**Kick-off: tray-carrying waitress robot**

A chain of family restaurants is short of waiting staff and wants a robot to carry food from the kitchen to the tables. It is a waitress figure in a long skirt. She follows magnetic tape on the floor and holds one tray in her hands. Staff load the tray and choose a table; she drives there, speaks, waits and returns. We plan 150 a year.

**What it must do**
- Carry 10 kg on the tray. A guest may also press down on the tray with 150 N, and the robot must not tip.
- Reach at least 0.7 m/s, and stop within 0.6 m from that speed when the emergency button is pressed.
- Run five hours on a charge. Restaurant staff must be able to change the battery on site.
- Notice people, chairs and feet in its path.

**What it must fit**
- Gangways: at most 600 mm wide, turning round inside a 1.2 m circle.
- Guests: 1.4 to 1.8 m tall, with the tray's rim 850 to 1,050 mm above the floor.
- Two people lift it over a step: at most 65 kg.
- The chain's trays: 460 x 320 x 20 mm, magnetic stainless steel with a rolled rim. They come off without tools for washing.
- The chain's floors: 30 mm magnetic tape, 125 kHz tags, level, no ramps.
- The chain's 24 V chargers.

**Surroundings**
Dry rooms. The figure is wiped down daily and never hosed. No screws or joints may show on the front of the skirt.

**Our shop**
We are a small sheet-metal and sheet-plastic workshop. We have no room for wet resin work and no press that could mould a body panel.

**Design reasoning**

## A tall figure with its load out in front

The trays fix the hardest case. With the tray in front of the skirt, its centre is 290 mm ahead of the wheel axle and its front edge 450 mm. I take these loads:

- payload 98 N at 290 mm
- a guest's hand, 150 N, anywhere out to the front edge
- emergency braking with the tray loaded

The robot should weigh about 53 kg. I estimate its centre of mass, empty, at 15 mm behind the axle and 0.42 m up.

## What stands on the floor

| Choice | Alternative | Why it loses |
|---|---|---|
| Two driven wheels amidships, four casters | Two driven wheels, one front caster | The batteries must sit behind the axle to balance the tray. With nothing behind them, the empty robot falls backward |
| Driven wheels on sprung arms | Wheels fixed to the chassis | Six rigid feet: a slight hollow in the floor lifts a driven wheel off, and the robot loses the tape |
| Lead-acid batteries, 12.6 kg | Lithium, about 4 kg | 8.6 kg less at 124 mm behind the axle takes 27 of the 62 N m that hold the rear casters down, and a hand on the tray's front edge then lifts them |
| Steel core in each arm | Load carried by the arm's shell | About 14 MPa in ABS when a guest leans on the tray, across an elbow joint that is only a 2.5 mm edge |

The front casters stand 212 mm ahead of the axle. Their wheels sweep to a radius of 274 mm, and the hem's inside is at 279 mm, so they can go little further. The rear ones stand 182 mm behind the axle, just clear of the pillars' screws.

Tipping is about the front casters' contact, 192 mm ahead when they trail:

- Weight holds 520 N x 0.207 m = 108 N m. The payload takes 98 x 0.098 = 10, which leaves 98 N m.
- The sprung drive wheels push up with 95 N each and take 190 x 0.192 = 36 N m. That leaves 62 N m to hold the rear casters down.
- A hand on the tray's front edge takes 150 x 0.258 = 39 N m, so they stay down.
- This is what the wide skirt is for. Under one of 502 mm the front casters could stand only 172 mm ahead. Then 44 N m would hold the rear ones down, and the hand, at 45, would just lift them.
- The foot sensors stand outside the front casters and 24 mm behind their pivots, where no swivelling wheel crosses their beams.

## Driving and stopping

Each wheel has a 24 V, 25 W motor with a 20:1 gearhead: 1.47 N m rated, 2.8 N m peak, 150 rpm. On a 106 mm wheel that gives 0.83 m/s.

Rolling drag at 3% of 618 N is 18.5 N, and pulling away at 0.5 m/s² takes 31.5 N. Together that is 50 N x 0.053 m / 2 = 1.3 N m a wheel, within the rating.

A jaw coupling drives a separate axle in two 6201 bearings, so the gearhead carries no wheel load. The hub is cupped over the bearing housing, which puts the tyre's centre 1 mm from the middle of the outer bearing.

The spring presses with about 40 N. It acts 156 mm from the arm's pivot and the axle 90 mm, so it gives 69 N at the tyre; the drive's own weight brings that to about 95 N. At a friction of 0.6 the tyre holds 95 x 0.6 x 0.053 = 3.0 N m, just above peak torque. The arm swings 5° each way, 8 mm at the wheel. A hollow rubber spring inside the coil props the body after the first 2 mm.

The stop button drops a relay, which puts a 2.7 ohm resistor across the motors. With 1.8 ohm they would brake at their peak, 3.1 A each and 106 N, which is too hard for a tall robot with a guest leaning on its tray. I take a motor's winding at 2.3 ohm, and each motor feels the shared resistor double, so 2.7 ohm gives 3.1 x 5.9 / 7.7 = 2.4 A and 81 N. There is no holding brake, as the floors are level.

## From the tray to the chassis

The tray sits on four rubber-coated magnets on an aluminium carrier, between four lugs. The carrier is screwed to a steel plate in each palm. From there the load runs through the arm cores, a shoulder bar, two uprights, the waist joint and a four-post mast to the decks.

The worst case for a core is the hand on a front corner of the tray. That arm takes 1.12 x 150 N at 450 mm, plus half the payload, tray and carrier: 92 N m. A 20 x 2 mm tube has a section modulus of 464 mm³, so the stress is about 200 MPa. That calls for S355. The two shoulder uprights see 102 N m between them, about 85 MPa if they share it evenly.

## Skin, frame and how they are made

At 150 a year, with no moulding press, the large shells are vacuum-formed. Each half leaves its plug forward or backward, so waist, collar and hem may curve freely in height. The sides need only 3° of lean. Front and back of the skirt share one plug, as do those of the head.

| Pieces | Material | Process |
|---|---|---|
| Skirt, torso, belt, head, sleeves, arm shells | ABS, 2.5 to 3.5 mm | vacuum-formed, trimmed, painted |
| Visor | smoked acrylic, 2 mm | formed, routed |
| Hem ring, ribs, formers | ABS plate, 10 and 20 mm | routed |
| Hands | PETG | printed |
| Chassis, decks, brackets, swing arms | S235, 2 to 6 mm | laser-cut, bent where needed |
| Mast and shoulder frame | S235 tube and plate | sawn, laser-cut, welded |
| Arm cores, palm plates | S355 | bent tube; laser-cut plate |
| Carrier, head yoke, sensor bracket | aluminium 5052-H32 | laser-cut, bent |
| Housings, hubs, neck | aluminium 6061-T6 | turned |
| Axles; spacers and pillars | C45; free-cutting steel | turned |
| Tyres | TPU | moulded on the hub |

Gearmotors, casters, batteries, sensors, switchgear and the 5-inch screen are bought.

## Seeing the way

The guide sensor hangs 25 mm above the tape, ahead of the axle, with the tag reader behind it. Two ultrasonic and two infrared sensors look out from under the tray, 25° down. A third ultrasonic sensor looks 50° down in front of the skirt; the edge of its beam passes the skirt by only about 10 mm, so it has to be tested for false echoes. Two infrared sensors look under the hem for feet, 20 mm above the floor.

## Wiring

Two 12 V, 22 Ah blocks in series feed a fuse, a breaker and the drive relay. A converter supplies 12 V. Motor leads stay in the base, with slack for the springs. One trunk cable climbs inside the mast to a board at the waist, which shares it out to back, head and arms. The arm leads run through the cores and must be drawn in before the shells are bonded.

## Building and opening it

1. Weld and coat the frames. Build each drive as a unit and fit it from below.
2. Add casters, floor sensors, decks and mast.
3. Lower the bonded skirt over the mast; six screws from below hold it.
4. Bolt on the shoulder frame. Fit torso front, arms, carrier, back and head.
5. Slide the batteries in through the rear hatch.

The opening is 212 mm wide for a 181 mm battery and also reaches the switchgear and main board. The torso's back comes off by three screws.

## Check against the brief

| Target | Verdict |
|---|---|
| 10 kg, and 150 N on the tray | Met on the estimated mass: a hand on the tray's front edge takes 39 of the 62 N m that hold the rear casters down. To be tested |
| 0.7 m/s | Met: 0.83 m/s |
| Stop in 0.6 m | 81 N on 63 kg is 1.29 m/s², falling with speed: 0.83² / 1.29 = 0.53 m. To be tested |
| Five hours | Not shown yet: 65 W x 5 h = 325 Wh of 528 Wh, but lead-acid gives less at 2.7 A than at its 20-hour rate, and less with age, and no trip starts below 23.5 V. What is left must be worked out from the maker's curves |
| Battery change by staff | Met: hatch, strap and plugs; needs two hex keys, 2.5 and 3 mm |
| Notice people, chairs, feet | To be tested |
| 600 mm wide | Met: 576 mm |
| 1.2 m turning circle | Met: the tray's corners sweep 1.0 m |
| 1.4 to 1.8 m tall | Met: 1.6 m |
| Tray rim 850 to 1,050 mm | Met: 945 mm |
| 65 kg | 53 kg estimated; to be weighed |
| Chain's trays, off without tools | Off by hand: four magnets of 20 N. The lugs leave about 1 mm beside a pan drawn with a 12 mm rim and 25° walls, which are my guess; one of the chain's trays must be measured |
| Tape and tags | Sensors chosen to suit; to be tested |
| 24 V chargers | Met for voltage; charging to be tested. The chain must still be asked for plug, current and charging voltage; the socket is a GX16 for 5 A |
| Wiped daily | The shells are painted for it; paint and visor have to be tried with the chain's cleaner. The cloth scarf must be untied and washed; the base is not sealed against water |
| Clean skirt front | Met: no holes, joints at the sides |
| Our shop: no wet resin, no moulding press | Met for the shells, which are vacuum-formed. Who moulds the tyres, prints the hands and turns the round parts is still open |
| Choose a table, speak, wait, return | Screen and voice module are drawn; the control software isn't shown |

Weak spots, and what must change:

- An emergency stop with the tray loaded takes about 41 N m, under the 62 that hold the rear casters down. With a guest leaning on the tray's front edge as well it is 41 + 39 = 80, so they can lift for a moment, but it takes 98 to turn the robot over. How far it pitches must be worked out before release, then tried with 150 N on the edge. Braking at the motors' peak would make it 53 + 39 = 92, too near to that.
- A steady backward push of 51 to 65 N at head height tips it when empty, depending on which way the rear casters point (520 N x 0.147 to 0.187 m / 1.49 m). Whether that is enough among guests has to be tested. If not, the rear ones must go further back, and as the hem leaves them only 7 mm, the skirt must then grow deeper behind.
- The casters are small. At a 2 mm edge the loaded front pair needs about 116 N from rest, and the wheels give 106 N at peak. The tape must be laid clear of sills, to which the chain has yet to agree.
- There is no bumper, so a soft stop on contact is missed. A wheel that is held back drops the drive relay. A soft strip switch ahead of the tray must drop it too. How deep and soft it must be has to be worked out, as the robot can run on for 0.53 m, and so have its hold ahead of a tray that lifts off and its lead to the relay. The blow that is left there, and the one from the bare hem, have to be tested.

The model below stays unreleased until the backward push, the pitching under braking and the strip are settled.

design.py (build123d, millimetres) builds the pieces and their assembly, and ends with product, the parts list, where each made piece names the folder of its shop programs. Part 1 of 4:

FILE: design.py
"""Restaurant delivery robot: a waitress figure that follows magnetic tape on two driven wheels and carries one tray."""

import math
from bisect import bisect
from functools import cache
from itertools import accumulate, pairwise

from build123d import *


# ---- Shells: vacuum-formed ABS, painted
WALL, SKIRT_WALL, ARM_WALL, BREAST_WALL, VISOR_WALL = 3, 3.5, 2.5, 2.5, 2
BOND, SEAM = 0.1, 0.18  # glue lines: on a face, and between two sawn edges
BEDDING, TAPE_W = 1.1, 12  # foam tape under the rims of breastplate and visor; their plugs are cast off a formed shell, and the tape takes up that wall's scatter
DRAFT = 3  # the halves lean in from their side seams
OVERRUN = 10  # a forming plug runs on past the seam
HEM_Z, SKIRT_TOP = 25, 945
SKIRT = [(-15, 274), (25, 279), (70, 282.5), (125, 284), (200, 281.5), (320, 268.5), (440, 249.5), (540, 230), (630, 209), (710, 186.5), (785, 161.5), (850, 136), (900, 114), (945, 92), (985, 71)]  # height, inside radius
HATCH_W, HATCH_H, HATCH_R, HATCH_Z, HATCH_LAP = 260, 590, 40, 394, 24  # opens on batteries, switchgear and main board
HATCH_SCREWS = [(side * angle, z) for side in (-1, 1) for angle, z in ((24.1, 150), (26.9, 400), (34.4, 645))]  # degrees from the back, height
BELT_Z, BELT_H, WAIST_R = 936, 40, 99.5  # the waist's inside radius
TORSO_Z, COLLAR_TOP = 950, 1410
TORSO = [  # height, inside half width; then depth and two powers of fullness, for the front and for the back
    (925, WAIST_R, WAIST_R, 2, 2, WAIST_R, 2, 2),
    (976, WAIST_R, WAIST_R, 2, 2, WAIST_R, 2, 2),
    (998, 111, 103, 2, 2.2, WAIST_R, 2.3, 2.3),
    (1035, 132, 113, 2, 2.7, WAIST_R, 3, 3),
    (1082, 149, 127, 2, 3.3, WAIST_R, 3.9, 3.9),
    (1122, 155, 135.5, 2, 3.7, WAIST_R, 4.4, 4.4),
    (1156, 157, 138, 2, 3.9, WAIST_R, 4.5, 4.5),
    (1196, 157.5, 132.5, 2.05, 4, WAIST_R, 4.5, 4.5),
    (1235, 157.5, 117, 2.2, 3.9, WAIST_R, 4.5, 4.5),
    (1262, 156.5, 101, 2.3, 3.6, 95, 3.8, 3.8),
    (1276, 148, 93, 2.3, 3, 90, 3, 3),
    (1291, 118, 86, 2.1, 2.3, 84, 2.3, 2.3),
    (1308, 87, 80.5, 2, 2, 80, 2, 2),
    (1324, 80, 80, 2, 2, 80, 2, 2),
    (1352, 86, 86, 2, 2, 86, 2, 2),
    (1383, 98, 98, 2, 2, 98, 2, 2),
    (1435, 120, 120, 2, 2, 120, 2, 2),
]
COLLAR_V_Z, COLLAR_SIDE_Z, COLLAR_SIDE_X = 1330, 1384, 102
HEART = [(0, 1005), (52, 1016), (96, 1047), (129, 1104), (141, 1175), (124, 1233), (74, 1257), (32, 1252), (0, 1245)]  # half outline of the breastplate
BELT_SCREW_ANGLE = 25  # the back comes off by two screws through the belt and one under the collar
HEAD_R, HEAD_Z, HEAD_LAND, HEAD_HOLE_D = 110, 1490, 105, 50  # ears and neck sit on lands with a hole
HEAD_RIB, HEAD_RIB_W, HEAD_RIB_X, HEAD_SCREW_Y = 20, 13, 93, 6  # the rib that laps the seam; its screws stand so far behind it
VISOR = [(0, -68), (42, -62), (76, -43), (96, 0), (90, 28), (74, 47), (38, 56), (0, 58)]  # half outline, about the head's centre
VISOR_LAP = 6
EAR_D, EAR_H, EAR_RIM, EAR_WALL = 66, 12, 7, 2
SLEEVE_X, SLEEVE_Z, SLEEVE_HEM = 163, 1173, 1100
SLEEVE = [(-10, 103.5), (0, 102.5), (20, 99.5), (38, 94), (60, 80), (71, 66), (81, 41), (85, 20), (86, 5)]  # out from the torso, half height
SLEEVE_DEPTH = 0.6  # of its height
ARM_X, ARM_TOP, ELBOW_Z, WRIST_Y, WRIST_Z = 192, 1112, 932, -205, 897
ARM_R = 28.5  # inside
UPPER_ARM = [(915, ARM_R), (945, ARM_R), (1000, 29), (1050, 29), (1095, ARM_R), (1128, ARM_R)]  # height, inside radius
FOREARM = [(0, 948, 0, ARM_R), (0, 932, 0, ARM_R), (-3.5, 915, 23, ARM_R), (-13, 901, 46, ARM_R), (-28, 891.5, 69, 28.3), (-45, 888.5, 91, 28),
           (-100, 890.5, 92, 26), (-150, 893.5, 92, 23), (-188, WRIST_Z, 90, 19.5), (-221, WRIST_Z, 90, 19.5)]  # y, z, degrees from upright, inside radius
TRAY_W, TRAY_D, TRAY_H, TRAY_T, TRAY_Y, TRAY_Z = 460, 320, 20, 0.8, -290, 925
TRAY_RIM, TRAY_R, TRAY_SLOPE, TRAY_BEND, TRAY_CURL, CURL_ANGLE = 12, 28, 25, 4, 2, 270
SCARF_TILT, SCARF_Z = 6, 1356
SCARF_FOLDS = [(9, -12, 11), (10, 17, 12), (25, -3, 15), (39, 10, 13)]  # out from the neck, height, radius
SCARF_KNOT, SCARF_KNOT_SIZE = (-3, -73, 1361), (27, 18)
SCARF_TAIL = [(1364, -20, 12, -14, 12), (1346, -28, 18, 2, 13), (1322, -46, 15, 9, 13), (1280, -68, 3, 5, 13), (1226, -88, -6, 5, 13), (1180, -90, -27, 5, 11), (1145, -91, -53, 5, 8), (1123, -88, -73, 5, 4)]  # height, edges, clearance, thickness
SCARF_PLEATS = (0.6, 0.95, 0.9, 0.75, 0.9, 0.95, 0.6)
PALM = [(0, 0, 0, 22, 22), (-25, -4, 2, 28, 20), (-55, -10, 7, 37, 17), (-82, -15, 10, 38, 14), (-100, -17, 12, 33, 10)]  # from the wrist: y, centre x and z, half width and height
FINGERS = [((11, -84, 10), (5, -134, 13.5), 8.5), ((-7, -88, 10), (-14, -141, 13.5), 8.5), ((-25, -86, 10), (-33, -136, 13.5), 8.5), ((-41, -80, 11), (-51, -122, 14), 7.5), ((11, -30, 8), (27, -80, 12), 9.5)]  # root, tip, radius
WRIST_SPIGOT = 12

# ---- Fasteners; those of the drives, casters, pillars, waist and shoulders go in with medium threadlocker
CLEAR = {3: 3.4, 4: 4.5, 5: 5.5, 6: 6.6, 8: 9}
PITCH = {3: 0.5, 4: 0.7, 5: 0.8, 6: 1, 8: 1.25}
CAP_HEAD = {3: (5.5, 2.5), 4: (7, 3), 5: (8.5, 4), 6: (10, 5), 8: (13, 6)}  # ISO 4762: head, key
BUTTON_HEAD = {3: (5.7, 1.65, 2), 4: (7.6, 2.2, 2.5), 5: (9.5, 2.75, 3)}  # ISO 7380: head, height, key
SHOULDER_D, SHOULDER_L = 10, 80  # ISO 7379, M8
RIVET_NUT_D, RIVET_NUT_HEAD = 6, 0.8
DOWEL_D, DOWEL_L, INSERT_D, STANDOFF_D = 6, 12, {3: 4, 4: 5, 5: 6}, {3: 4.2, 4: 7.1}
CLINCH = {3: (4.2, 6.3, 1.5), 4: (5.4, 7.9, 2)}  # hole, body, height
DOWEL_SEAT, DOWEL_HOLE, PIVOT_HOLE, GUIDE_HOLE = DOWEL_D - 0.03, DOWEL_D + 0.2, SHOULDER_D + 0.1, 8.2
WELD_NUT = (14, 14, 6.5)  # DIN 928, M8
GROMMET_HOLE = 24

# ---- Chassis
DECK, PLATE, ARM_PLATE, HEAVY, FORMER = 2, 4, 5, 6, 10  # thicknesses
CHASSIS_R, CHASSIS_Z = 276, 122
FLOOR_Z = CHASSIS_Z + PLATE
HEM_SCREW_R, HEM_SCREW_ANGLES, HEM_RING_R = 266, (27, 105, 170), 253  # degrees from the back
RIB_W, RIB_TOP = 18, 850
PILLAR_X, PILLAR_Y, FRONT_CASTER, REAR_CASTER = 135, 136, (85, -212), (135, 182)  # the rear casters stand just behind the pillars' screws, the front ones as far under the tray as the hem allows
CASTER_H, CASTER_HOLES = 68, 38
CASTER_R, CASTER_TRAIL, CASTER_PLATE = 25, 20, 2
STOOL_L, STOOL_W, STOOL_TAB = 56, 72, 20
BASE_GROMMETS = [(-55, -50), (55, -50)]
GUIDE, GUIDE_Y, GUIDE_HOLES = (120, 28, 19), -112, 60
READER, READER_Y, READER_HOLES = (70, 50, 16), -69, 50
SENSOR_Z, SENSOR_SCREWS = 44, [(-70, GUIDE_Y), (70, GUIDE_Y)]  # underside of the sensor bracket
BRACKET_SPANS = (110, 160)  # over its walls and its brims
TOE_SENSOR, TOE_HOLES, TOE_BRACKET = (32, 20, 11), 24, (34, 10, 17)  # the bracket's width, and its reach ahead of and behind the screws
TOE_AT, TOE_IN = (158, -188), 25  # two beams pass under the hem and cross, so that they sweep the path just above the floor
BATTERY, BATTERY_Y, POST, POST_D = (181, 77, 167), 124, (78, 25, 158), 12  # 12 V 22 Ah block; its M5 posts
BATTERY_YS, BATTERY_Z = [BATTERY_Y + side * BATTERY[1] / 2 for side in (-1, 1)], FLOOR_Z + DECK
LEAD_FUSE, LEAD_FUSE_AT, LUG_Z, BOOT_BORE = (30, 16, 12), (-59, -15), POST[2] + 1.5, POST_D - 0.5  # on each block
BATTERY_LIP, BATTERY_WALL, PLUG_WELDS, PLUG_WELD_D = 22, 60, (110, 80), 14  # an unplugged battery slides straight out backward
STRAP_W, STRAP_SPAN, STRAP_FOOT, STRAP_TONGUE = 40, 159, 24, 6
STRAP_PAD, PAD_SQUEEZE, PAD_SIZE = 8, 2.5, (30, 100)
STRAP_TOP = DECK + BATTERY[2] + STRAP_PAD - PAD_SQUEEZE  # its underside, above the chassis
STRAP_SCREWS = [(side * (STRAP_W / 2 - 9), BATTERY_Y + STRAP_SPAN / 2 + STRAP_FOOT - 7) for side in (-1, 1)]
PILLAR_AF, PILLAR_L, PILLAR_THREAD, PILLAR_STUD = 16, 190, 18, 30
DECK_W, DECK_D, DECK_R, DECK_NOTCH, DECK_NOTCH_Y = 300, 302, 15, (164, 150, 30), -30  # the top deck is waisted
MID_Z = FLOOR_Z + PILLAR_L + DECK  # top faces
TOP_Z = MID_Z + PILLAR_L + HEAVY

# ---- Drive; places along the axle are measured from the robot's middle
TRACK, WHEEL_R, TYRE_W, RIM_R = 400, 53, 30, 46
GEAR_X, GEAR_SQUARE, GEAR_L, GEAR_OFFSET, GEAR_PCD, GEAR_PILOT = 127, 80, 42, 15, 94, 34  # 80 mm frame gearhead
GEAR_RATIO, SHAFT_D, SHAFT_L = 20, 10, 25
MOTOR_D, MOTOR_L, MOTOR_FLANGE, ENCODER_D, ENCODER_L = 60, 70, 8, 44, 12
COUPLING_D, COUPLING_HUB, COUPLING_GAP, COUPLING_SCREW_TOP = 25, 11, 12, 11.2
BEARING_D, BEARING_OD, BEARING_W, SPACER_L = 12, 32, 10, 6  # 6201-2RS
HOUSING_X = GEAR_X + ARM_PLATE
AXLE_X = GEAR_X + SHAFT_L + COUPLING_GAP
COLLAR_D, COLLAR_L = 16, 3
BEARING_XS = [AXLE_X + COUPLING_HUB + COLLAR_L + k * (BEARING_W + SPACER_L) for k in (0, 1)]
CIRCLIP_X, CIRCLIP_GROOVE = BEARING_XS[1] + BEARING_W, (33.7, 1.3)  # DIN 472
HUB_X, HUB_L, HUB_WEB, HUB_BOSS, HUB_CUP = CIRCLIP_X + SPACER_L, 16, 5, 28, 80
AXLE_L, AXLE_THREAD = HUB_X + HUB_L - 0.5 - AXLE_X, 14
HOUSING_L, HOUSING_D, HOUSING_BORE, HOUSING_FLANGE, HOUSING_PCD = CIRCLIP_X + 4 - HOUSING_X, 42, 28, (66, 6), 54
HOUSING_PILOT = (GEAR_PILOT - 0.1, 2)
AXLE_KEYS = [(COUPLING_HUB / 2, 3, 8, 1.8, SHAFT_D), (HUB_X + HUB_L / 2 - AXLE_X, 4, 12, 2.5, BEARING_D)]  # DIN 6885 A: place, width, length, depth, shaft
PIVOT_Y, PIVOT_Z, SWING = -90, 70, 5
PIVOT_X = GEAR_X + ARM_PLATE / 2
PIVOT_L, PIVOT_D, PIVOT_COLLAR, BUSH_D, BUSH_L, BUSH_FLANGE = 69, 22, 25, 12, 12, 1  # 1 of end play in the fork
FORK_W, FORK_EYE, FORK_SCREWS, FORK_DOWELS = 60, 34, (44, 42), [(0, -19), (0, 19)]
SPRING_X, SPRING_Y, SEAT_Z, SEAT_SLOT = 156, 66, 60, (16, 12.5)  # underside of the spring seat
SPRING_D, SPRING_WIRE, SPRING_COILS, SPRING_PRELOAD = 25, 2.2, 9, 18  # 40 N; with the drive's weight 95 N at the tyre, which grips at peak torque and leaves two thirds of the robot on its casters
SPRING_L = CHASSIS_Z - SEAT_Z - ARM_PLATE
BUFFER, DROOP_PAD, RUBBER_BORE = (18, 54), (22, 4), SHOULDER_D - 0.35  # diameter, length; the buffer centres the spring, and after 2 mm of wheel travel it props and damps the body

# ---- Mast, shoulders and arms
TUBE, TUBE_WALL, MAST_X, MAST_Y, VENT_D = 20, 1.5, 40, 35, 8
WAIST_Z, WAIST_PLATE_R, FOOT_R = 950, 80, 90
FOOT_Z = WAIST_Z + 2 * HEAVY  # top of the shoulder frame's foot
WAIST_SCREWS, WAIST_DOWELS, RING_SCREW_R, WAIST_RING_R = (132, 48), [(-70, 0), (70, 0)], 83, 76
SHOULDER_Z, BAR, BAR_WALL, BAR_X = 1190, 30, 2, 170
ARMHOLE_D, LEAD_HOLE_D, LEAD_HOLE_AT = 76, 14, (27, 4)  # the armhole lets the shoulder screws through; the leads leave an arm behind the bar
SHOULDER_PLATE_D, SHOULDER_PCD = 78, 60
FLANGE_X, FLANGE_LOW, FLANGE_RIM, FLANGE_SPINE = BAR_X + HEAVY, 1114, 7, 30
CORE_D, CORE_WALL, CORE_BEND, CORE_TOP, CORE_Z, CORE_END = 20, 2, 36, 1168, 899, -240
ARM_DISC_ZS = (ELBOW_Z - 2, 1090)
PALM_Z, PALM_PLATE, PALM_TAPER, PALM_CENTRE = CORE_Z + CORE_D / 2, (28, 88), (10, 28), (-5, -256)
PALM_SCREWS = [(-6, -264), (-6, -290)]  # from the arm's plane
CARRIER_Z, CARRIER_BACK, CARRIER_WAIST, CARRIER_FRONT = PALM_Z + HEAVY, -154, -228, -300
CARRIER_WING = [(168, -410), (206, -410), (210, -300), (210, -222), (162, -208), (162, CARRIER_BACK), (128, CARRIER_BACK), (100, CARRIER_WAIST)]
CARRIER_LIP, CARRIER_TAB = (250, 45, CARRIER_FRONT + PLATE / 2, 25), (40, 63, -221, 50)  # for the sensors: width, length, y of the fold, degrees that they look below level
TRAY_LUG_H, SIDE_LUG_W, SIDE_LUG_Y, TRAY_LUG_INSET = 25, 30, -262, 11  # four lugs stand under the tray's rim and locate its pan
CUSHIONS = [(side * x, y) for x, y in ((187, -395), (146, -170)) for side in (-1, 1)]
CUSHION_D, CUSHION_H, CUSHION_THREAD = 22, TRAY_Z - CARRIER_Z - PLATE, 5
NECK_D, NECK_Z, NECK_SPIGOT, NECK_TOP, NECK_SOCKET, NECK_PCD = 64, 1326, HEAD_HOLE_D - 2 * BOND, 1415, 50, 34
NECK_TUBE_Z, NECK_THREAD = SHOULDER_Z - BAR / 2 - 3, 12
MAST_L, FRAME_L, NECK_TUBE_L = WAIST_Z - TOP_Z, SHOULDER_Z - BAR / 2 - FOOT_Z, NECK_Z + NECK_SOCKET - NECK_TUBE_Z
NECK_SET_ZS, COLLAR_FLOOR_Z, COLLAR_FLOOR_R = (1345, 1365), 1315, min(row[1] for row in TORSO) - BOND
YOKE_W, YOKE_FRONT, EYE_HOLES = 50, -48, (36, 36)
HEAD_STANDOFF, BOARD_STANDOFF, TALL_STANDOFF = 40, 10, 20

# ---- Electrics
BOARD_T = 1.6
MAIN_BOARD, MAIN_AT, MAIN_HOLES = (170, 88), (0, 102), (160, 78)  # on the top deck, at the hatch
DRIVER_BOARD, DRIVER_ATS, DRIVER_HOLES = (64, 56), [(90, 20), (-90, 20)], (54, 46)
EYE_BOARD, EYE_X = (124, 52), 40
PLUGS = {"Plug 2": (2, 2.5, 5.8, 10), "Plug 4": (4, 2.5, 5.8, 10), "Plug 5": (5, 2.5, 5.8, 10), "Plug 6": (6, 2.5, 5.8, 10), "Power plug": (2, 3.96, 8.5, 13), "Supply plug": (3, 3.96, 8.5, 13),
         "Motor plug": (4, 3.96, 8.5, 13), "Trunk plug": (10, 2.54, 8.9, 14)}  # ways in a row, pitch, depth, height
HEAVY_PLUGS = ("Power plug", "Supply plug", "Motor plug")
MAIN_PLUGS = {  # reference: kind, x, y
    "J1": ("Supply plug", -12, 34), "J2": ("Plug 2", 6, 34), "J3": ("Plug 2", 18, 34), "J4": ("Plug 6", -58, 34), "J5": ("Plug 6", 58, 34), "J6": ("Plug 4", 36, 34),
    "J7": ("Plug 4", -36, 34), "J8": ("Plug 4", -72, 0), "J9": ("Plug 4", 72, 0), "J10": ("Plug 5", 58, -34), "J11": ("Trunk plug", 10, -34)}
DRIVER_PLUGS = {"J1": ("Power plug", 10, 19), "J2": ("Motor plug", -9, 19), "J3": ("Plug 6", -10, -20), "J4": ("Plug 4", 12, -20)}
EYE_PLUG = ("Plug 4", 0, -19)
RAIL_Y, RAIL_L, RAIL_SCREWS = 100, 236, 220  # top-hat rail 35 x 7.5, EN 60715
GEAR_ON_RAIL = {"Battery socket": (-81, 36), "Fuse holder": (-54, 18), "Breaker": (-27, 36), "Terminal block": (18, 54), "Relay": (63, 36), "Charge fuse": (90, 18)}  # x, width
RAIL_TERMINAL = (30, 46)  # from the rail's middle, above the deck
BATTERY_PLUG, BATTERY_PLUG_ATS, BATTERY_PLUG_Z, PLUG_GRIP = (14, 8, 28), [(-9, 33), (9, 33)], RAIL_TERMINAL[1] - 8, 0.04  # in their socket
CONVERTER, CONVERTER_AT = (64, 46, 24), (0, 25)
RESISTOR, RESISTOR_AT = (28, 16, 15), (0, -30)
RADIO, RADIO_AT = (36, 24, 12), (0, -120)
CONNECTOR, CONNECTOR_AT, CONNECTOR_HOLES = (100, 66), (0, 48), (84, 22)  # a board with a socket for each lead of the upper body
CONNECTOR_PLUGS = {
    "J1": ("Trunk plug", 0, 8), "J2": ("Plug 2", 13, -24), "J3": ("Plug 4", -13, -24), "J4": ("Plug 4", -33, -24), "J5": ("Plug 4", 29, -8), "J6": ("Plug 4", -29, -8),
    "J7": ("Plug 4", 33, -24), "J8": ("Plug 4", 29, 8), "J9": ("Plug 4", -29, 8), "J10": ("Plug 4", -29, 24), "J11": ("Plug 6", 0, 24), "J12": ("Plug 4", 29, 24)}
VOICE, VOICE_AT = (50, 26, 18), (0, -48)
LUG = 7  # a module's screws stand this far off its ends
BACK_Y = WAIST_R + WALL
SCREEN_Z, SCREEN_BEZEL, SCREEN_BODY, SCREEN_GLASS, SCREEN_HOLES = 1183, (140, 104, 8), (120, 76, 22), (110, 66), (70, 94)  # 5 inch
SCREEN_THREAD = 6.5
BUTTON_Z, BUTTON_D, STOP_Z, STOP_D = 1106, 19, 1058, 22
CHARGE_AT, CHARGE_D = (-52, 190), 16  # GX16; degrees from the back, height
INFRARED_D, ULTRASONIC_D, SENSOR_L = 12, 16, 26
SENSOR_STUB, SENSOR_PLUG, SENSOR_OUTLET = (8, 6), (10, 15), (14, 10)  # M8 connector, IEC 61076-2-104: diameter and length of each half; where the lead leaves
SENSOR_EDGE, ULTRASONIC_X, INFRARED_X = 15, 105, 55
BUTTON_L, PANEL_PLAY, SOUND_HOLE_D, SOUND_HOLE_PITCH = 30, 0.25, 3.5, 5.5
CABLE_BEND = 3.4  # radius, in diameters
TIE_ZS, TRUNK_D = (TOP_Z + 120, WAIST_Z - 120), 7
MODULES = [(CONVERTER, CONVERTER_AT, MID_Z), (RESISTOR, RESISTOR_AT, MID_Z), (RADIO, RADIO_AT, TOP_Z), (VOICE, VOICE_AT, FOOT_Z)]

UP, DOWN = (Align.CENTER, Align.CENTER, Align.MIN), (Align.CENTER, Align.CENTER, Align.MAX)


def corners(width, depth):
    return [(x * width / 2, y * depth / 2) for x in (-1, 1) for y in (-1, 1)]


def on_circle(radius, count, start=0):
    return [(radius * math.cos(turn), radius * math.sin(turn)) for turn in (math.radians(start + 360 * k / count) for k in range(count))]


def about(centre, spots):
    return [(centre[0] + x, centre[1] + y) for x, y in spots]


def pair(span):
    return [(-span / 2, 0), (span / 2, 0)]


def holes(d, spots):
    """Round holes in the sketch at hand."""
    with Locations(*spots):
        Circle(d / 2, mode=Mode.SUBTRACT)


def drum(d, z0, z1, mode=Mode.ADD, at=(0, 0)):
    """A round length along z of the part at hand."""
    with Locations((*at, z0)):
        Cylinder(d / 2, z1 - z0, align=UP, mode=mode)


def turned(*profile):
    """The half section of a round piece about z, from its corners (diameter, z)."""
    return Face(Wire.make_polygon([(d / 2, 0, z) for d, z in profile]))


def folded(points, thickness, radius):
    """The section of a folded sheet whose middle runs through points."""
    with BuildSketch() as section:
        with BuildLine():
            FilletPolyline(*points, radius=radius + thickness / 2)
        trace(line_width=thickness)
    return section.sketch

# ---- Sculpted forms
def eased(rows, count):
    """Rows at even steps, on curves that pass through the given ones without overshoot."""
    steps = [math.dist(a[:2], b[:2]) for a, b in pairwise(rows)]
    rates = [[(v - u) / step for u, v in zip(a, b)] for (a, b), step in zip(pairwise(rows), steps)]
    slopes = [rates[0], *([2 * p * q / (p + q) if p * q > 0 else 0 for p, q in zip(a, b)] for a, b in pairwise(rates)), rates[-1]]
    run, out = [0, *accumulate(steps)], []
    for i in range(count):
        k = min(bisect(run, along := run[-1] * i / (count - 1)), len(steps)) - 1
        t, h = (along - run[k]) / steps[k], steps[k]
        out.append([(1 + 2 * t) * (1 - t) ** 2 * a + t * (1 - t) ** 2 * h * p + t * t * (3 - 2 * t) * b + t * t * (t - 1) * h * q for a, b, p, q in zip(rows[k], rows[k + 1], slopes[k], slopes[k + 1])])
    return out


def half_section(width, depth, p=2, q=2):
    """Half of a rounded section on +y, whose sides run out through the seam at the draft angle."""
    turns = [math.radians(k / 4) for k in range(361)]
    quarter = [(width * max(math.cos(t), 0) ** (2 / p), depth * math.sin(t) ** (2 / q)) for t in turns]
    lean = math.tan(math.radians(DRAFT))
    x, y = max(quarter, key=lambda point: point[0] + lean * point[1])
    side = [Vector(x + lean * (y + OVERRUN), -OVERRUN), *(Vector(point) for point in quarter if point[1] >= y)]
    run = [0, *accumulate((b - a).length for a, b in pairwise(side))]
    spots = [(bisect(run, along := run[-1] * k / 10) - 1, along) for k in range(10)]
    right = [side[i] + (side[i + 1] - side[i]) * ((along - run[i]) / (run[i + 1] - run[i])) for i, along in spots]
    points = [*right, Vector(0, depth), *(Vector(-v.X, v.Y) for v in reversed(right))]
    ways = [Vector(-lean, way).normalized() * (run[-1] / 10) for way in (1, -1)]
    return Face(Wire([Edge.make_spline(points, ways, parameters=list(range(21)), scale=False), Edge.make_line(points[-1], points[0])]))


@cache
def skirt_plug():
    with BuildPart() as plug:
        loft([Plane.XY.offset(z) * half_section(r, r) for z, r in eased(SKIRT, 16)])
    return plug.part


@cache
def torso_rows(front):
    return eased([(*row[:2], *(row[2:5] if front else row[5:])) for row in TORSO], 40)


@cache
def torso_plug(front):
    with BuildPart() as plug:
        loft([Plane.XY.offset(z) * half_section(*sizes) for z, *sizes in torso_rows(front)])
    return plug.part


@cache
def upper_arm_plug():
    with BuildPart() as plug:
        loft([Plane.XY.offset(z) * half_section(r, r) for z, r in eased(UPPER_ARM, 8)])
    return plug.part


@cache
def forearm_plug(grow=0):
    with BuildPart() as plug:
        loft([Pos(0, y, z) * Rot(-lean, 0, 0) * Rot(0, 0, -90) * half_section(r + grow, r + grow) for y, z, lean, r in eased(FOREARM, 20)])
    return plug.part


@cache
def dome_plug(radius):
    """Half a ball on +y, with draft at the seam."""
    lean = math.radians(DRAFT)
    with BuildPart() as plug:
        with BuildSketch():
            with BuildLine():
                crown = CenterArc((0, 0), radius, DRAFT, 90 - DRAFT)
                Polyline(crown @ 1, (0, -OVERRUN), (radius / math.cos(lean) + OVERRUN * math.tan(lean), -OVERRUN), crown @ 0)
            make_face()
        revolve(axis=Axis.Y)
    return plug.part


@cache
def sleeve_rows(inset=0):
    """Out from the torso, half depth and half height of the sleeve."""
    length, height = SLEEVE[-1][0], SLEEVE[1][1]
    return [(x * (length - inset) / length, r * (SLEEVE_DEPTH * height - inset) / height, r * (height - inset) / height) for x, r in eased(SLEEVE, 14)]


@cache
def sleeve_form(inset=0):
    with BuildPart() as form:
        for x, depth, height in sleeve_rows(inset):
            with BuildSketch(Plane.YZ.offset(x)):
                Ellipse(height, depth, rotation=-90)
        loft()
    return form.part


def show_face(form):
    return form.faces().filter_by(GeomType.PLANE, reverse=True).sort_by(SortBy.AREA)[-1]


def lifted(plug, height):
    """The plug's curved face, raised all over by height."""
    return show_face(Solid.thicken(show_face(plug), height))


def mirrored_outline(half, inset=0):
    """A closed smooth outline from its right half, which runs from bottom to top."""
    ways = [(1, 0), (-1, 0)]
    with BuildSketch() as outline:
        with BuildLine():
            edge = Spline(*half, tangents=ways, tangent_scalars=(1, 1), mode=Mode.PRIVATE)
            Spline(*(edge @ (k / 20) + Vector(0, 0, inset).cross(edge % (k / 20)) for k in range(21)), tangents=ways, tangent_scalars=(1, 1))
            mirror(about=Plane.YZ)
        make_face()
    return outline.sketch


def hatch_outline(inset=0):
    with BuildSketch() as outline:
        with Locations((0, HATCH_Z)):
            RectangleRounded(HATCH_W - 2 * inset, HATCH_H - 2 * inset, HATCH_R - inset)
    return outline.sketch


def collar_cut(front):
    """What is trimmed off the collar: a V in front, a low arch behind."""
    far = 1.3 * COLLAR_SIDE_X
    with BuildSketch() as cut:
        with BuildLine():
            if front:
                top = COLLAR_V_Z + 1.3 * (COLLAR_SIDE_Z - COLLAR_V_Z)
                edge = FilletPolyline((-far, top), (0, COLLAR_V_Z), (far, top), radius=12)
            else:
                arch = ThreePointArc((-COLLAR_SIDE_X, COLLAR_SIDE_Z), (0, COLLAR_TOP), (COLLAR_SIDE_X, COLLAR_SIDE_Z), mode=Mode.PRIVATE)
                edge = CenterArc(arch.edge().arc_center, arch.edge().radius, 125, -70)
            Polyline(edge @ 1, ((edge @ 1).X, COLLAR_TOP + 40), ((edge @ 0).X, COLLAR_TOP + 40), edge @ 0)
        make_face()
    return cut.sketch


def through_y(sketch):
    """An outline in x and z, drawn out along +y through a half shell."""
    return extrude(Plane.XZ.offset(2 * OVERRUN) * sketch, 340, dir=(0, 1, 0), mode=Mode.PRIVATE)


def trim_box(low, high):
    return Solid.make_box(*(Vector(high) - Vector(low)), Plane(low))


@cache
def on_skirt(angle, z):
    """The plane that touches the skirt's outside, so many degrees round from the middle of a half."""
    ray = Axis((0, 0, z), (-math.sin(math.radians(angle)), math.cos(math.radians(angle)), 0))
    face = show_face(skirt_plug())
    point = face.find_intersection_points(ray)[0][0]
    normal = face.normal_at(point)
    return Plane(point + normal * SKIRT_WALL, x_dir=Vector(0, 0, 1).cross(normal), z_dir=normal)


# ---- Shells; each half is built on +y, and the front ones are turned round in the assembly
@cache
def make_skirt_front():
    with BuildPart() as half:
        thicken(show_face(skirt_plug()), amount=SKIRT_WALL)
        add(trim_box((-300, SEAM / 2, HEM_Z), (300, 300, SKIRT_TOP)), mode=Mode.INTERSECT)
    return half.part


def make_skirt_back():
    with BuildPart() as half:
        add(make_skirt_front())
        add(through_y(hatch_outline(HATCH_LAP)), mode=Mode.SUBTRACT)
        for plane, d in skirt_holes():
            with Locations(plane):
                Cylinder(d / 2, 4 * WALL, mode=Mode.SUBTRACT)
    return half.part


def skirt_holes():
    return [*((on_skirt(*spot), RIVET_NUT_D) for spot in HATCH_SCREWS), (on_skirt(*CHARGE_AT), CHARGE_D + PANEL_PLAY)]


def make_hatch():
    with BuildPart() as hatch:
        thicken(lifted(skirt_plug(), SKIRT_WALL + RIVET_NUT_HEAD), amount=WALL)
        add(through_y(hatch_outline()), mode=Mode.INTERSECT)
        with Locations(*(on_skirt(*spot) for spot in HATCH_SCREWS)):
            Cylinder(CLEAR[4] / 2, 4 * WALL, mode=Mode.SUBTRACT)
    return hatch.part


@cache
def belt_plug(grow=0):
    with BuildPart() as plug:
        with BuildSketch(Plane.XY.offset(-BELT_H / 2)):
            add(half_section(*[WAIST_R + WALL + BOND + grow] * 2))
        extrude(amount=2 * BELT_H)
    return plug.part


def make_belt_front():
    with BuildPart() as half:
        add(belt_plug(WALL))
        add(trim_box((-200, SEAM / 2, 0), (200, 200, BELT_H)), mode=Mode.INTERSECT)
        add(belt_plug(), mode=Mode.SUBTRACT)
    return half.part


def belt_screws(radius, z):
    """Planes on the back of the waist, where its two screws go in."""
    return [Plane((x, y, z), z_dir=(x, y, 0)) for side in (-1, 1) for x, y in on_circle(radius, 1, 90 + side * BELT_SCREW_ANGLE)]


BELT_R, BELT_SCREW_Z = WAIST_R + 2 * WALL + BOND, FOOT_Z + FORMER / 2
COLLAR_SCREW = Plane((0, COLLAR_FLOOR_R + BOND + WALL, COLLAR_FLOOR_Z + FORMER / 2), z_dir=(0, 1, 0))


def make_belt_back():
    with BuildPart() as half:
        add(make_belt_front())
        with Locations(*belt_screws(BELT_R, BELT_SCREW_Z - BELT_Z)):
            Cylinder(CLEAR[4] / 2, 4 * WALL, mode=Mode.SUBTRACT)
    return half.part


def torso_half(front):
    with BuildPart() as half:
        thicken(show_face(torso_plug(front)), amount=WALL)
        add(trim_box((-200, SEAM / 2, TORSO_Z), (200, 200, COLLAR_TOP + 1)), mode=Mode.INTERSECT)
        add(through_y(collar_cut(front)), mode=Mode.SUBTRACT)
        with Locations(Pos(0, 0, SHOULDER_Z) * Rot(0, 90, 0)):
            Cylinder(ARMHOLE_D / 2, 400, mode=Mode.SUBTRACT)
    return half.part


def make_torso_front():
    return torso_half(True)


def screen_window():
    with BuildSketch() as window:
        with Locations((0, SCREEN_Z)):
            RectangleRounded(SCREEN_BODY[0] + 4, SCREEN_BODY[1] + 4, 10)
    return window.sketch


def back_holes():
    """x, z and diameter of the holes for the controls."""
    return [(0, BUTTON_Z, BUTTON_D + PANEL_PLAY), (0, STOP_Z, STOP_D + PANEL_PLAY), *((x, SCREEN_Z + z, CLEAR[3]) for x, z in corners(*SCREEN_HOLES))]


def make_torso_back():
    with BuildPart() as half:
        add(torso_half(False))
        add(through_y(screen_window()), mode=Mode.SUBTRACT)
        for x, z, d in back_holes():
            with Locations(Pos(x, BACK_Y, z) * Rot(90, 0, 0)):
                Cylinder(d / 2, 8 * WALL, mode=Mode.SUBTRACT)
        with Locations(*belt_screws(BACK_Y, BELT_SCREW_Z), COLLAR_SCREW):
            Cylinder(CLEAR[4] / 2, 4 * WALL, mode=Mode.SUBTRACT)
    return half.part


def make_breastplate():
    with BuildPart() as plate:
        thicken(lifted(torso_plug(True), WALL + BEDDING), amount=BREAST_WALL)
        add(through_y(mirrored_outline(HEART)), mode=Mode.INTERSECT)
    return plate.part


def make_breast_tape():  # as laid
    with BuildPart() as tape:
        thicken(lifted(torso_plug(True), WALL), amount=BEDDING)
        add(through_y(mirrored_outline(HEART, 1)), mode=Mode.INTERSECT)
        add(through_y(mirrored_outline(HEART, 1 + TAPE_W)), mode=Mode.SUBTRACT)
    return tape.part


HEAD_HOLES = [Vector(1, 0, 0), Vector(-1, 0, 0), Vector(0, 0, -1)]


def head_half():
    with BuildPart() as half:
        add(dome_plug(HEAD_R))
        add(dome_plug(HEAD_R - WALL), mode=Mode.SUBTRACT)
        add(trim_box((-HEAD_LAND, SEAM / 2, -HEAD_LAND), (HEAD_LAND, 2 * HEAD_R, 2 * HEAD_R)), mode=Mode.INTERSECT)
        with Locations(*(Plane(way * HEAD_LAND, z_dir=way) for way in HEAD_HOLES)):
            Cylinder(HEAD_HOLE_D / 2, 4 * WALL, mode=Mode.SUBTRACT)
    return half.part


def make_head_front():
    with BuildPart() as half:
        add(head_half())
        add(through_y(mirrored_outline(VISOR, VISOR_LAP)), mode=Mode.SUBTRACT)
    return half.part


def head_screws():
    """Planes on the back of the head, about its centre, where it is screwed to the rib."""
    return [Plane((x, HEAD_SCREW_Y, z), z_dir=(x, HEAD_SCREW_Y, z)) for x, z in on_circle(math.sqrt(HEAD_R**2 - HEAD_SCREW_Y**2), 4, 45)]


def make_head_back():
    with BuildPart() as half:
        add(head_half())
        with Locations(Pos(0, HEAD_R, 0) * Rot(90, 0, 0)):
            Cylinder(CLEAR[4] / 2, 4 * WALL, mode=Mode.SUBTRACT)
        with Locations(*head_screws()):
            Cylinder(CLEAR[3] / 2, 4 * WALL, mode=Mode.SUBTRACT)
    return half.part


HEAD_RIB_R = math.sqrt((HEAD_R - WALL) ** 2 - (HEAD_RIB / 2) ** 2) - BOND / 2


def make_head_rib():
    """Bonded into the front of the head; it passes inside the speakers, and its two feet straddle the neck."""
    sill = NECK_TOP - HEAD_Z - 2
    with BuildPart() as rib:
        with BuildSketch(Plane.XZ):
            Circle(HEAD_RIB_R)
            Rectangle(2 * HEAD_RIB_X, 2 * HEAD_R, mode=Mode.INTERSECT)
            with BuildSketch(mode=Mode.SUBTRACT) as window:
                Circle(HEAD_RIB_R - HEAD_RIB_W)
                with Locations((0, sill)):
                    Rectangle(2 * (HEAD_RIB_X - HEAD_RIB_W), 2 * HEAD_R, align=(Align.CENTER, Align.MIN), mode=Mode.INTERSECT)
                fillet(window.vertices(), 6)
            Rectangle(NECK_SPIGOT + 0.8, HEAD_R, align=(Align.CENTER, Align.MAX), mode=Mode.SUBTRACT)
        extrude(amount=HEAD_RIB / 2, both=True)
        with Locations(*head_screws()):
            Cylinder(INSERT_D[3] / 2, 2 * HEAD_RIB_W, align=DOWN, mode=Mode.SUBTRACT)
    return rib.part


def make_visor():
    with BuildPart() as visor:
        add(dome_plug(HEAD_R + BEDDING + VISOR_WALL))
        add(dome_plug(HEAD_R + BEDDING), mode=Mode.SUBTRACT)
        add(through_y(mirrored_outline(VISOR)), mode=Mode.INTERSECT)
    return visor.part


def make_visor_tape():  # as laid
    with BuildPart() as tape:
        add(dome_plug(HEAD_R + BEDDING))
        add(dome_plug(HEAD_R), mode=Mode.SUBTRACT)
        add(through_y(mirrored_outline(VISOR, 1)), mode=Mode.INTERSECT)
        add(through_y(mirrored_outline(VISOR, VISOR_LAP)), mode=Mode.SUBTRACT)
    return tape.part


def ear_form(inset=0):
    """A low drum with a crowned face, about z."""
    rim, lean = EAR_D / 2 - inset, math.tan(math.radians(2 * DRAFT))
    with BuildPart() as form:
        with BuildSketch(Plane.XZ) as profile:
            with BuildLine():
                crown = TangentArc((0, EAR_H - inset), (rim - lean * (EAR_RIM - inset), EAR_RIM - inset), tangent=(1, 0))
                Polyline(crown @ 1, (rim + lean * OVERRUN, -OVERRUN), (0, -OVERRUN), crown @ 0)
            make_face()
            fillet(profile.vertices().sort_by(Axis.Y)[-2], 2 * EAR_WALL - inset)
        revolve(axis=Axis.Z)
    return form.part


def sound_holes():
    return [(0, 0), *on_circle(SOUND_HOLE_PITCH, 6), *on_circle(2 * SOUND_HOLE_PITCH, 12)]


def make_ear_pod():
    with BuildPart() as pod:
        add(ear_form())
        add(ear_form(EAR_WALL), mode=Mode.SUBTRACT)
        split(bisect_by=Plane.XY)
        with Locations(*sound_holes()):
            Cylinder(SOUND_HOLE_D / 2, 4 * EAR_H, mode=Mode.SUBTRACT)
    return pod.part


def make_sleeve():
    with BuildPart() as sleeve:
        add(sleeve_form())
        add(sleeve_form(ARM_WALL), mode=Mode.SUBTRACT)
        add(trim_box((0, -100, SLEEVE_HEM - SLEEVE_Z), (100, 100, 150)), mode=Mode.INTERSECT)
    return sleeve.part


def make_upper_arm_half():
    with BuildPart() as half:
        thicken(show_face(upper_arm_plug()), amount=ARM_WALL)
        add(trim_box((-50, SEAM / 2, ELBOW_Z + SEAM), (50, 50, ARM_TOP)), mode=Mode.INTERSECT)
    return half.part


@cache
def make_forearm_half_a():
    with BuildPart() as half:
        add(forearm_plug(ARM_WALL))
        add(trim_box((SEAM / 2, WRIST_Y + BOND, 800), (50, 50, ELBOW_Z)), mode=Mode.INTERSECT)
        add(forearm_plug(), mode=Mode.SUBTRACT)
    return half.part


def make_forearm_half_b():
    with BuildPart() as half:
        mirror(make_forearm_half_a(), about=Plane.YZ)
    return half.part


def tray_form(lift=0, rim=0):
    """All that lies under the tray's underside, raised by lift; rim widens it."""
    slope = math.radians(TRAY_SLOPE)
    depth = TRAY_H - TRAY_T
    inset = TRAY_RIM + lift * math.tan((math.pi / 2 - slope) / 2)
    with BuildPart() as form:
        with Locations((0, 0, depth + lift)):
            Box(TRAY_W + 2 * rim, TRAY_D + 2 * rim, 2 * TRAY_H, align=(Align.CENTER, Align.CENTER, Align.MAX))
        with BuildSketch(Plane.XY.offset(depth + lift)):
            RectangleRounded(TRAY_W - 2 * inset, TRAY_D - 2 * inset, TRAY_R + TRAY_RIM - inset)
        extrude(amount=-depth, taper=TRAY_SLOPE, mode=Mode.SUBTRACT)
        fillet(form.faces().filter_by(Plane.XY).sort_by(Axis.Z)[1].edges(), TRAY_BEND + TRAY_T - lift)
        fillet(form.faces().sort_by(Axis.Z)[-1].inner_wires()[0].edges(), TRAY_BEND + lift)
    return form.part


def tray_pan(beyond):
    """The drawn pan, whose flat rim ends so far beyond the tray's outline."""
    with BuildPart() as pan:
        add(tray_form(TRAY_T, 10))
        add(tray_form(0, 15), mode=Mode.SUBTRACT)
        with BuildSketch():
            RectangleRounded(TRAY_W + 2 * beyond, TRAY_D + 2 * beyond, TRAY_RIM + beyond)
        extrude(amount=2 * TRAY_H, mode=Mode.INTERSECT)
    return pan.part


def make_tray():
    """A stock catering tray with a rolled rim; it lifts off for washing."""
    with BuildPart() as tray:
        add(tray_pan(-TRAY_CURL))
        with BuildSketch(Plane.XY.offset(TRAY_H), mode=Mode.PRIVATE) as rim:
            RectangleRounded(TRAY_W - 2 * TRAY_CURL, TRAY_D - 2 * TRAY_CURL, TRAY_RIM - TRAY_CURL)
        with BuildSketch(Plane.XZ.offset(TRAY_D / 2 - TRAY_RIM)):
            with BuildLine():
                CenterArc((TRAY_W / 2 - TRAY_CURL, TRAY_H - TRAY_CURL), TRAY_CURL - TRAY_T / 2, 90, -CURL_ANGLE)
            trace(line_width=TRAY_T)
        sweep(path=rim.sketch.wire())
    return tray.part


def chest_y(x, z):
    """How far the front of the torso stands out at x, z."""
    rows = torso_rows(True)
    k = bisect([row[0] for row in rows], z)
    t = (z - rows[k - 1][0]) / (rows[k][0] - rows[k - 1][0])
    _, width, depth, p, q = (a + t * (b - a) for a, b in zip(rows[k - 1], rows[k]))
    return (depth + WALL) * (1 - (abs(x) / (width + WALL)) ** p) ** (1 / q)


def make_scarf():
    with BuildPart() as scarf:
        band = Plane(Pos(0, 0, SCARF_Z) * Rot(0, -SCARF_TILT, 0))
        with BuildSketch(Plane(band.origin, x_dir=band.y_dir, z_dir=band.x_dir)):
            for out, z, r in SCARF_FOLDS:
                with Locations((NECK_D / 2 + out, z)):
                    Circle(r)
        revolve(axis=Axis(band.origin, band.z_dir))
        with BuildSketch(Plane(SCARF_KNOT)):
            Ellipse(*SCARF_KNOT_SIZE)
            split(bisect_by=Plane.XZ)
        revolve(axis=Axis(SCARF_KNOT, (1, 0, 0)))
        for z, left, right, clear, thick in SCARF_TAIL:
            under = [(x, -chest_y(x, z) - clear) for x in (left + (right - left) * k / 8 for k in range(9))]
            over = [(x, y - thick * fold) for (x, y), fold in zip(under[1:-1], SCARF_PLEATS)]
            with BuildSketch(Plane.XY.offset(z)):
                with BuildLine():
                    Spline(*under[::2])
                    Spline(under[-1], *over[::-1], under[0])
                make_face()
        loft()
    return scarf.part


def palm_outline():
    """The palm plate narrows toward the wrist, where it lies on the arm's core."""
    x, y = (size / 2 for size in PALM_PLATE)
    with BuildSketch() as outline:
        Polygon((-x, -y), (x, -y), (x, y), (PALM_TAPER[0] - x, y), (-x, y - PALM_TAPER[1]), align=None)
        fillet(outline.vertices(), 6)
    return outline.sketch


@cache
def make_hand_left():  # palm up under the tray
    top, core = CARRIER_Z - BOND - WRIST_Z, CORE_Z - WRIST_Z
    with BuildPart() as hand:
        for y, x, z, width, height in PALM:
            with BuildSketch(Plane.XZ.offset(-y)):
                with Locations((x, z)):
                    Ellipse(width, height)
        loft()
        with BuildSketch(Plane.XZ):
            Circle(FOREARM[-1][3] - BOND)
        extrude(amount=-WRIST_SPIGOT)
        for root, tip, r in FINGERS:
            way = Vector(tip) - Vector(root)
            with BuildSketch(Plane((Vector(root) + tip) / 2, x_dir=way, z_dir=way.cross(Vector(0, 0, 1)).cross(way))):
                SlotCenterToCenter(way.length, 2 * r)
                split(bisect_by=Plane.XZ)
            revolve(axis=Axis(root, way))
        split(bisect_by=Plane.XY.offset(top), keep=Keep.BOTTOM)
        with BuildSketch(Plane.XZ.offset(-WRIST_SPIGOT)):  # bed for the arm's core
            with Locations((0, core + CORE_D)):
                SlotCenterToCenter(2 * CORE_D, CORE_D + 2 * BOND, rotation=90)
        extrude(amount=WRIST_SPIGOT + WRIST_Y - CORE_END + 2, mode=Mode.SUBTRACT)
        with BuildSketch(Plane.XY.offset(PALM_Z - BOND - WRIST_Z)):  # recess for the palm plate
            with Locations((PALM_CENTRE[0], PALM_CENTRE[1] - WRIST_Y)):
                add(palm_outline())
            offset(amount=0.5)
        extrude(amount=2 * HEAVY, mode=Mode.SUBTRACT)
        with Locations(*((x, y - WRIST_Y, PALM_Z - WRIST_Z) for x, y in PALM_SCREWS)):
            Cylinder(CLEAR[6] / 2, 2 * PLATE, mode=Mode.SUBTRACT)
        with BuildSketch(Plane.XY.offset(core - 6)):  # way for the sensors' leads
            with Locations((CORE_D / 2 + BOND, CORE_END - WRIST_Y - 9)):
                Rectangle(80, 22, align=(Align.MAX, Align.CENTER))
        extrude(amount=CORE_D, mode=Mode.SUBTRACT)
    return hand.part


def make_hand_right():
    with BuildPart() as hand:
        mirror(make_hand_left(), about=Plane.YZ)
    return hand.part


# ---- Chassis
PILLARS = corners(2 * PILLAR_X, 2 * PILLAR_Y)
CASTERS = [(side * x, y) for side in (-1, 1) for x, y in (FRONT_CASTER, REAR_CASTER)]
FORK_SPOTS = [spot for side in (1, -1) for spot in about((side * PIVOT_X, PIVOT_Y), corners(*FORK_SCREWS))]
FORK_PINS = [spot for side in (1, -1) for spot in about((side * PIVOT_X, PIVOT_Y), FORK_DOWELS)]
HEM_SCREWS = [spot for side in (1, -1) for angle in HEM_SCREW_ANGLES for spot in on_circle(HEM_SCREW_R, 1, 90 - side * angle)]
TOE_PLACES = [Pos(side * TOE_AT[0], TOE_AT[1]) * Rot(0, 0, -side * TOE_IN) for side in (1, -1)]


def lugs(size, at=(0, 0)):
    """Where a module's two screws stand."""
    return about(at, pair(size[0] + 2 * LUG))


def make_chassis():
    with BuildPart() as chassis:
        with BuildSketch():
            Circle(CHASSIS_R)
            holes(CLEAR[8], PILLARS)
            holes(GUIDE_HOLE, about((0, SPRING_Y), pair(2 * SPRING_X)))
            holes(CLEAR[5], HEM_SCREWS)
            holes(4, FORK_SPOTS + STRAP_SCREWS + SENSOR_SCREWS)
            holes(GROMMET_HOLE, BASE_GROMMETS)
            holes(DOWEL_SEAT, FORK_PINS)
            with Locations(*(place * Pos(0, TOE_BRACKET[2]) for place in TOE_PLACES)):
                Rectangle(STOOL_TAB + 0.4, PLATE + 0.6, mode=Mode.SUBTRACT)
            with Locations(*((x, y + side * (STOOL_W - ARM_PLATE) / 2) for x, y in CASTERS for side in (-1, 1))):
                Rectangle(STOOL_TAB + 0.4, ARM_PLATE + 0.6, mode=Mode.SUBTRACT)
        extrude(amount=PLATE)
    return chassis.part


def make_caster_stool():
    """Carries one caster; its two tabs are welded into the chassis."""
    height, leg = CHASSIS_Z - CASTER_H, (STOOL_W - ARM_PLATE) / 2
    with BuildPart() as stool:
        with BuildSketch(Plane.YZ):
            add(folded([(-leg, height), (-leg, ARM_PLATE / 2), (leg, ARM_PLATE / 2), (leg, height)], ARM_PLATE, ARM_PLATE))
        extrude(amount=STOOL_L / 2, both=True)
        with Locations((0, -leg, height), (0, leg, height)):
            Box(STOOL_TAB, ARM_PLATE, PLATE - 0.5, align=UP)
        with BuildSketch():
            with Locations(*corners(CASTER_HOLES, CASTER_HOLES)):
                Circle(5 / 2)
        extrude(amount=ARM_PLATE, mode=Mode.SUBTRACT)
    return stool.part


def make_toe_bracket():
    """Holds a sensor just under the level of the hem; its tab is welded into the chassis."""
    (width, ahead, behind), height = TOE_BRACKET, CHASSIS_Z - HEM_Z
    with BuildPart() as bracket:
        with BuildSketch(Plane.YZ):
            add(folded([(-ahead, PLATE / 2), (behind, PLATE / 2), (behind, height)], PLATE, PLATE))
        extrude(amount=width / 2, both=True)
        with Locations((0, behind, height)):
            Box(STOOL_TAB, PLATE, PLATE - 0.5, align=UP)
        for spot in pair(TOE_HOLES):
            drum(3, 0, PLATE, Mode.SUBTRACT, at=spot)
    return bracket.part

def make_sensor_bracket():
    """Aluminium, so that the tape's field reaches the guide sensor undisturbed."""
    top, wall, brim = CHASSIS_Z - SENSOR_Z - DECK / 2, BRACKET_SPANS[0] / 2, BRACKET_SPANS[1] / 2
    with BuildPart() as bracket:
        with BuildSketch(Plane.XZ.offset(-GUIDE_Y)):
            add(folded([(-brim, top), (-wall, top), (-wall, DECK / 2), (wall, DECK / 2), (wall, top), (brim, top)], DECK, DECK))
        extrude(amount=GUIDE[1] / 2, both=True)
        with BuildSketch():
            with Locations((0, GUIDE_Y)):
                RectangleRounded(READER[0], READER_Y - GUIDE_Y + 10, 5, align=(Align.CENTER, Align.MIN))
        extrude(amount=DECK)
        with BuildSketch():
            with Locations(*SENSOR_SCREWS):
                Circle(CLEAR[4] / 2)
            with Locations(*about((0, GUIDE_Y), pair(GUIDE_HOLES)), *about((0, READER_Y), pair(READER_HOLES))):
                Circle(CLEAR[3] / 2)
        extrude(amount=CHASSIS_Z, mode=Mode.SUBTRACT)
    return bracket.part


def make_battery_tray():
    """Open at the back; the strap's tongue goes into a slot in its front wall."""
    width, depth, lip, front = BATTERY[0] + 1.5 + DECK, STRAP_SPAN - 6 * DECK, BATTERY_LIP, (DECK - STRAP_SPAN) / 2
    with BuildPart() as tray:
        with BuildSketch(Plane.XZ):
            add(folded([(-width / 2, lip), (-width / 2, DECK / 2), (width / 2, DECK / 2), (width / 2, lip)], DECK, DECK))
        extrude(amount=depth / 2, both=True)
        with BuildSketch(Plane.YZ):
            add(folded([(0, DECK / 2), (front, DECK / 2), (front, STRAP_TOP + 9)], DECK, DECK))
        extrude(amount=BATTERY_WALL / 2, both=True)
        with Locations((0, front, STRAP_TOP + DECK)):
            Box(STRAP_W + 2, 2 * DECK, 2 * DECK, align=DOWN, mode=Mode.SUBTRACT)
        with BuildSketch():
            with Locations(*corners(*PLUG_WELDS)):
                Circle(PLUG_WELD_D / 2)
        extrude(amount=DECK, mode=Mode.SUBTRACT)
    return tray.part


def make_battery_strap():
    top, leg, toe = STRAP_TOP + DECK / 2, (STRAP_SPAN - DECK) / 2, STRAP_SPAN / 2 + STRAP_FOOT
    with BuildPart() as strap:
        with BuildSketch(Plane.YZ):
            add(folded([(-STRAP_SPAN / 2 - STRAP_TONGUE, top), (leg, top), (leg, DECK / 2), (toe, DECK / 2)], DECK, DECK))
        extrude(amount=STRAP_W / 2, both=True)
        with BuildSketch():
            with Locations(*about((0, -BATTERY_Y), STRAP_SCREWS)):
                SlotCenterToCenter(3, CLEAR[4], rotation=90)  # set up against the batteries
        extrude(amount=DECK, mode=Mode.SUBTRACT)
    return strap.part


def make_battery_pad():
    with BuildPart() as pad:
        with BuildSketch():
            RectangleRounded(*PAD_SIZE, 3)
        extrude(amount=STRAP_PAD)
    return pad.part


def make_pillar():
    with BuildPart() as pillar:
        with BuildSketch():
            RegularPolygon(PILLAR_AF / 2, 6, major_radius=False)
        extrude(amount=PILLAR_L)
        for end in (Pos(0, 0, PILLAR_L), Rot(180, 0, 0)):
            with Locations(end):
                Cylinder(8 / 2, PILLAR_THREAD, align=DOWN, mode=Mode.SUBTRACT)
                Cylinder(6.8 / 2, PILLAR_THREAD + 4, align=DOWN, mode=Mode.SUBTRACT)
    return pillar.part


DRIVER_POSTS = [spot for at in DRIVER_ATS for spot in about(at, corners(*DRIVER_HOLES))]
MAIN_POSTS, CONNECTOR_POSTS = about(MAIN_AT, corners(*MAIN_HOLES)), about(CONNECTOR_AT, corners(*CONNECTOR_HOLES))
RAIL_SPOTS, DECK_LUGS = about((0, RAIL_Y), pair(RAIL_SCREWS)), lugs(CONVERTER, CONVERTER_AT) + lugs(RESISTOR, RESISTOR_AT)


def make_middle_deck():
    with BuildPart() as deck:
        with BuildSketch():
            RectangleRounded(DECK_W, DECK_D, DECK_R)
            holes(CLEAR[8], PILLARS)
            holes(GROMMET_HOLE, BASE_GROMMETS)
            holes(STANDOFF_D[3], DRIVER_POSTS)
            holes(CLINCH[4][0], RAIL_SPOTS)
            holes(CLINCH[3][0], DECK_LUGS)
        extrude(amount=DECK)
    return deck.part


def make_top_deck():
    with BuildPart() as deck:
        with BuildSketch() as outline:
            RectangleRounded(DECK_W, DECK_D, DECK_R)
            with Locations(*about((0, DECK_NOTCH_Y), pair(DECK_W))):
                RectangleRounded(*DECK_NOTCH, mode=Mode.SUBTRACT)
            fillet(outline.vertices().filter_by(lambda v: abs(abs(v.X) - DECK_W / 2) < 0.01 and abs(v.Y - DECK_NOTCH_Y) < DECK_NOTCH[1] / 2 + 1), 6)
            holes(CLEAR[8], PILLARS)
            holes(GROMMET_HOLE, [(0, 0)])
            holes(3, lugs(RADIO, RADIO_AT))
            holes(STANDOFF_D[3], MAIN_POSTS)
        extrude(amount=HEAVY)
    return deck.part


def square_tube(size, wall, length):
    with BuildPart() as tube:
        with BuildSketch():
            RectangleRounded(size, size, 1.5 * wall)
            RectangleRounded(size - 2 * wall, size - 2 * wall, wall / 2, mode=Mode.SUBTRACT)
        extrude(amount=length)
    return tube.part


def make_mast_upright():
    return square_tube(TUBE, TUBE_WALL, MAST_L)


def make_waist_plate():
    with BuildPart() as plate:
        with BuildSketch():
            Circle(WAIST_PLATE_R)
            holes(GROMMET_HOLE + 10, [(0, 0)])
            holes(5, corners(*WAIST_SCREWS))
            holes(DOWEL_SEAT, WAIST_DOWELS)
            holes(VENT_D, corners(2 * MAST_X, 2 * MAST_Y))  # vents the uprights
        extrude(amount=HEAVY)
    return plate.part


def make_hem_ring():
    """Open at the hatch, where the batteries slide through."""
    with BuildPart() as ring:
        with BuildSketch():
            Circle(on_skirt(0, FLOOR_Z + FORMER / 2).origin.Y - SKIRT_WALL - BOND)
            Circle(HEM_RING_R, mode=Mode.SUBTRACT)
            Rectangle(HATCH_W - 2 * HATCH_LAP, 2 * CHASSIS_R, align=(Align.CENTER, Align.MIN), mode=Mode.SUBTRACT)
            holes(INSERT_D[5], HEM_SCREWS)
        extrude(amount=FORMER)
    return ring.part


def make_seam_rib():
    """Laps the skirt's side seam from inside."""
    foot, face = FLOOR_Z + FORMER + BOND, show_face(skirt_plug())
    heights = [foot + (RIB_TOP - foot) * k / 9 for k in range(10)]
    edge = [(face.find_intersection_points(Axis((0, FORMER / 2, z), (1, 0, 0)))[-1][0].X - BOND / 2, z) for z in heights]
    with BuildPart() as rib:
        with BuildSketch():
            with BuildLine():
                outer = Spline(*edge)
                inner = Spline(*((x - RIB_W, z) for x, z in edge))
                Line(outer @ 0, inner @ 0)
                Line(outer @ 1, inner @ 1)
            make_face()
        extrude(amount=FORMER, dir=(0, 0, 1))
    return rib.part


# ---- Drive and suspension
GEAR_BOLTS = about((0, GEAR_OFFSET), on_circle(GEAR_PCD / 2, 4, 45))  # about the axle, seen along it
HOUSING_SCREWS = on_circle(HOUSING_PCD / 2, 3, 90)


@cache
def make_swing_arm_left():
    """Built about the axle: x outward from the gearhead's face, y rearward, z up."""
    pivot, half, seat = Vector(PIVOT_Y, PIVOT_Z - WHEEL_R), GEAR_SQUARE / 2 + 2, SEAT_Z - WHEEL_R
    top, low, bend, nose = GEAR_OFFSET + GEAR_SQUARE / 2, -29, seat + 2 * ARM_PLATE, 19
    near, far = SPRING_Y - 18, SPRING_Y + 18
    with BuildPart() as arm:
        with BuildSketch(Plane.YZ) as side:
            with BuildLine():
                ThreePointArc(pivot + (0, nose), pivot - (nose, 0), pivot - (0, nose))
                Polyline(pivot - (0, nose), (-half, low), (half, low), (half, bend + 4))
                RadiusArc((half, bend + 4), (near, bend + 4), (near - half) / 2)
                Polyline((near, bend + 4), (near, bend), (far, bend), (far, bend + 22), (half, top), (-half, top), pivot + (0, nose))
            make_face()
            fillet(side.vertices().filter_by(lambda v: v.Y in (low, top) or abs(v.Y - bend - 22) < 0.01), 8)
            holes(GEAR_PILOT + 0.1, [(0, 0)])
            holes(PIVOT_D + 0.2, [pivot])
            holes(5, GEAR_BOLTS)
            holes(4, HOUSING_SCREWS)
        extrude(amount=ARM_PLATE)
        with BuildSketch(Plane.XZ.offset(-near)):
            add(folded([(ARM_PLATE / 2, bend + 3), (ARM_PLATE / 2, seat + ARM_PLATE / 2), (SPRING_X - GEAR_X + 16, seat + ARM_PLATE / 2)], ARM_PLATE, ARM_PLATE))
        extrude(amount=near - far)
        with BuildSketch(Plane.XY.offset(seat)):
            with Locations((SPRING_X - GEAR_X, SPRING_Y)):
                SlotOverall(*SEAT_SLOT, rotation=90)
        extrude(amount=ARM_PLATE, mode=Mode.SUBTRACT)
    return arm.part


def make_swing_arm_right():
    with BuildPart() as arm:
        mirror(make_swing_arm_left(), about=Plane.YZ)
    return arm.part


def pivot_tube_profile():
    end, step = PIVOT_L / 2, -ARM_PLATE / 2
    return [(PIVOT_COLLAR - 1, -end), (PIVOT_COLLAR, 0.5 - end), (PIVOT_COLLAR, step), (PIVOT_D, step), (PIVOT_D, end - 0.5), (PIVOT_D - 1, end)]


def make_pivot_tube():
    end = PIVOT_L / 2
    with BuildPart() as tube:
        revolve(turned(*pivot_tube_profile(), (BUSH_D + 1, end), (BUSH_D, end - 0.5), (BUSH_D, 0.5 - end), (BUSH_D + 1, -end)), Axis.Z)
    return tube.part
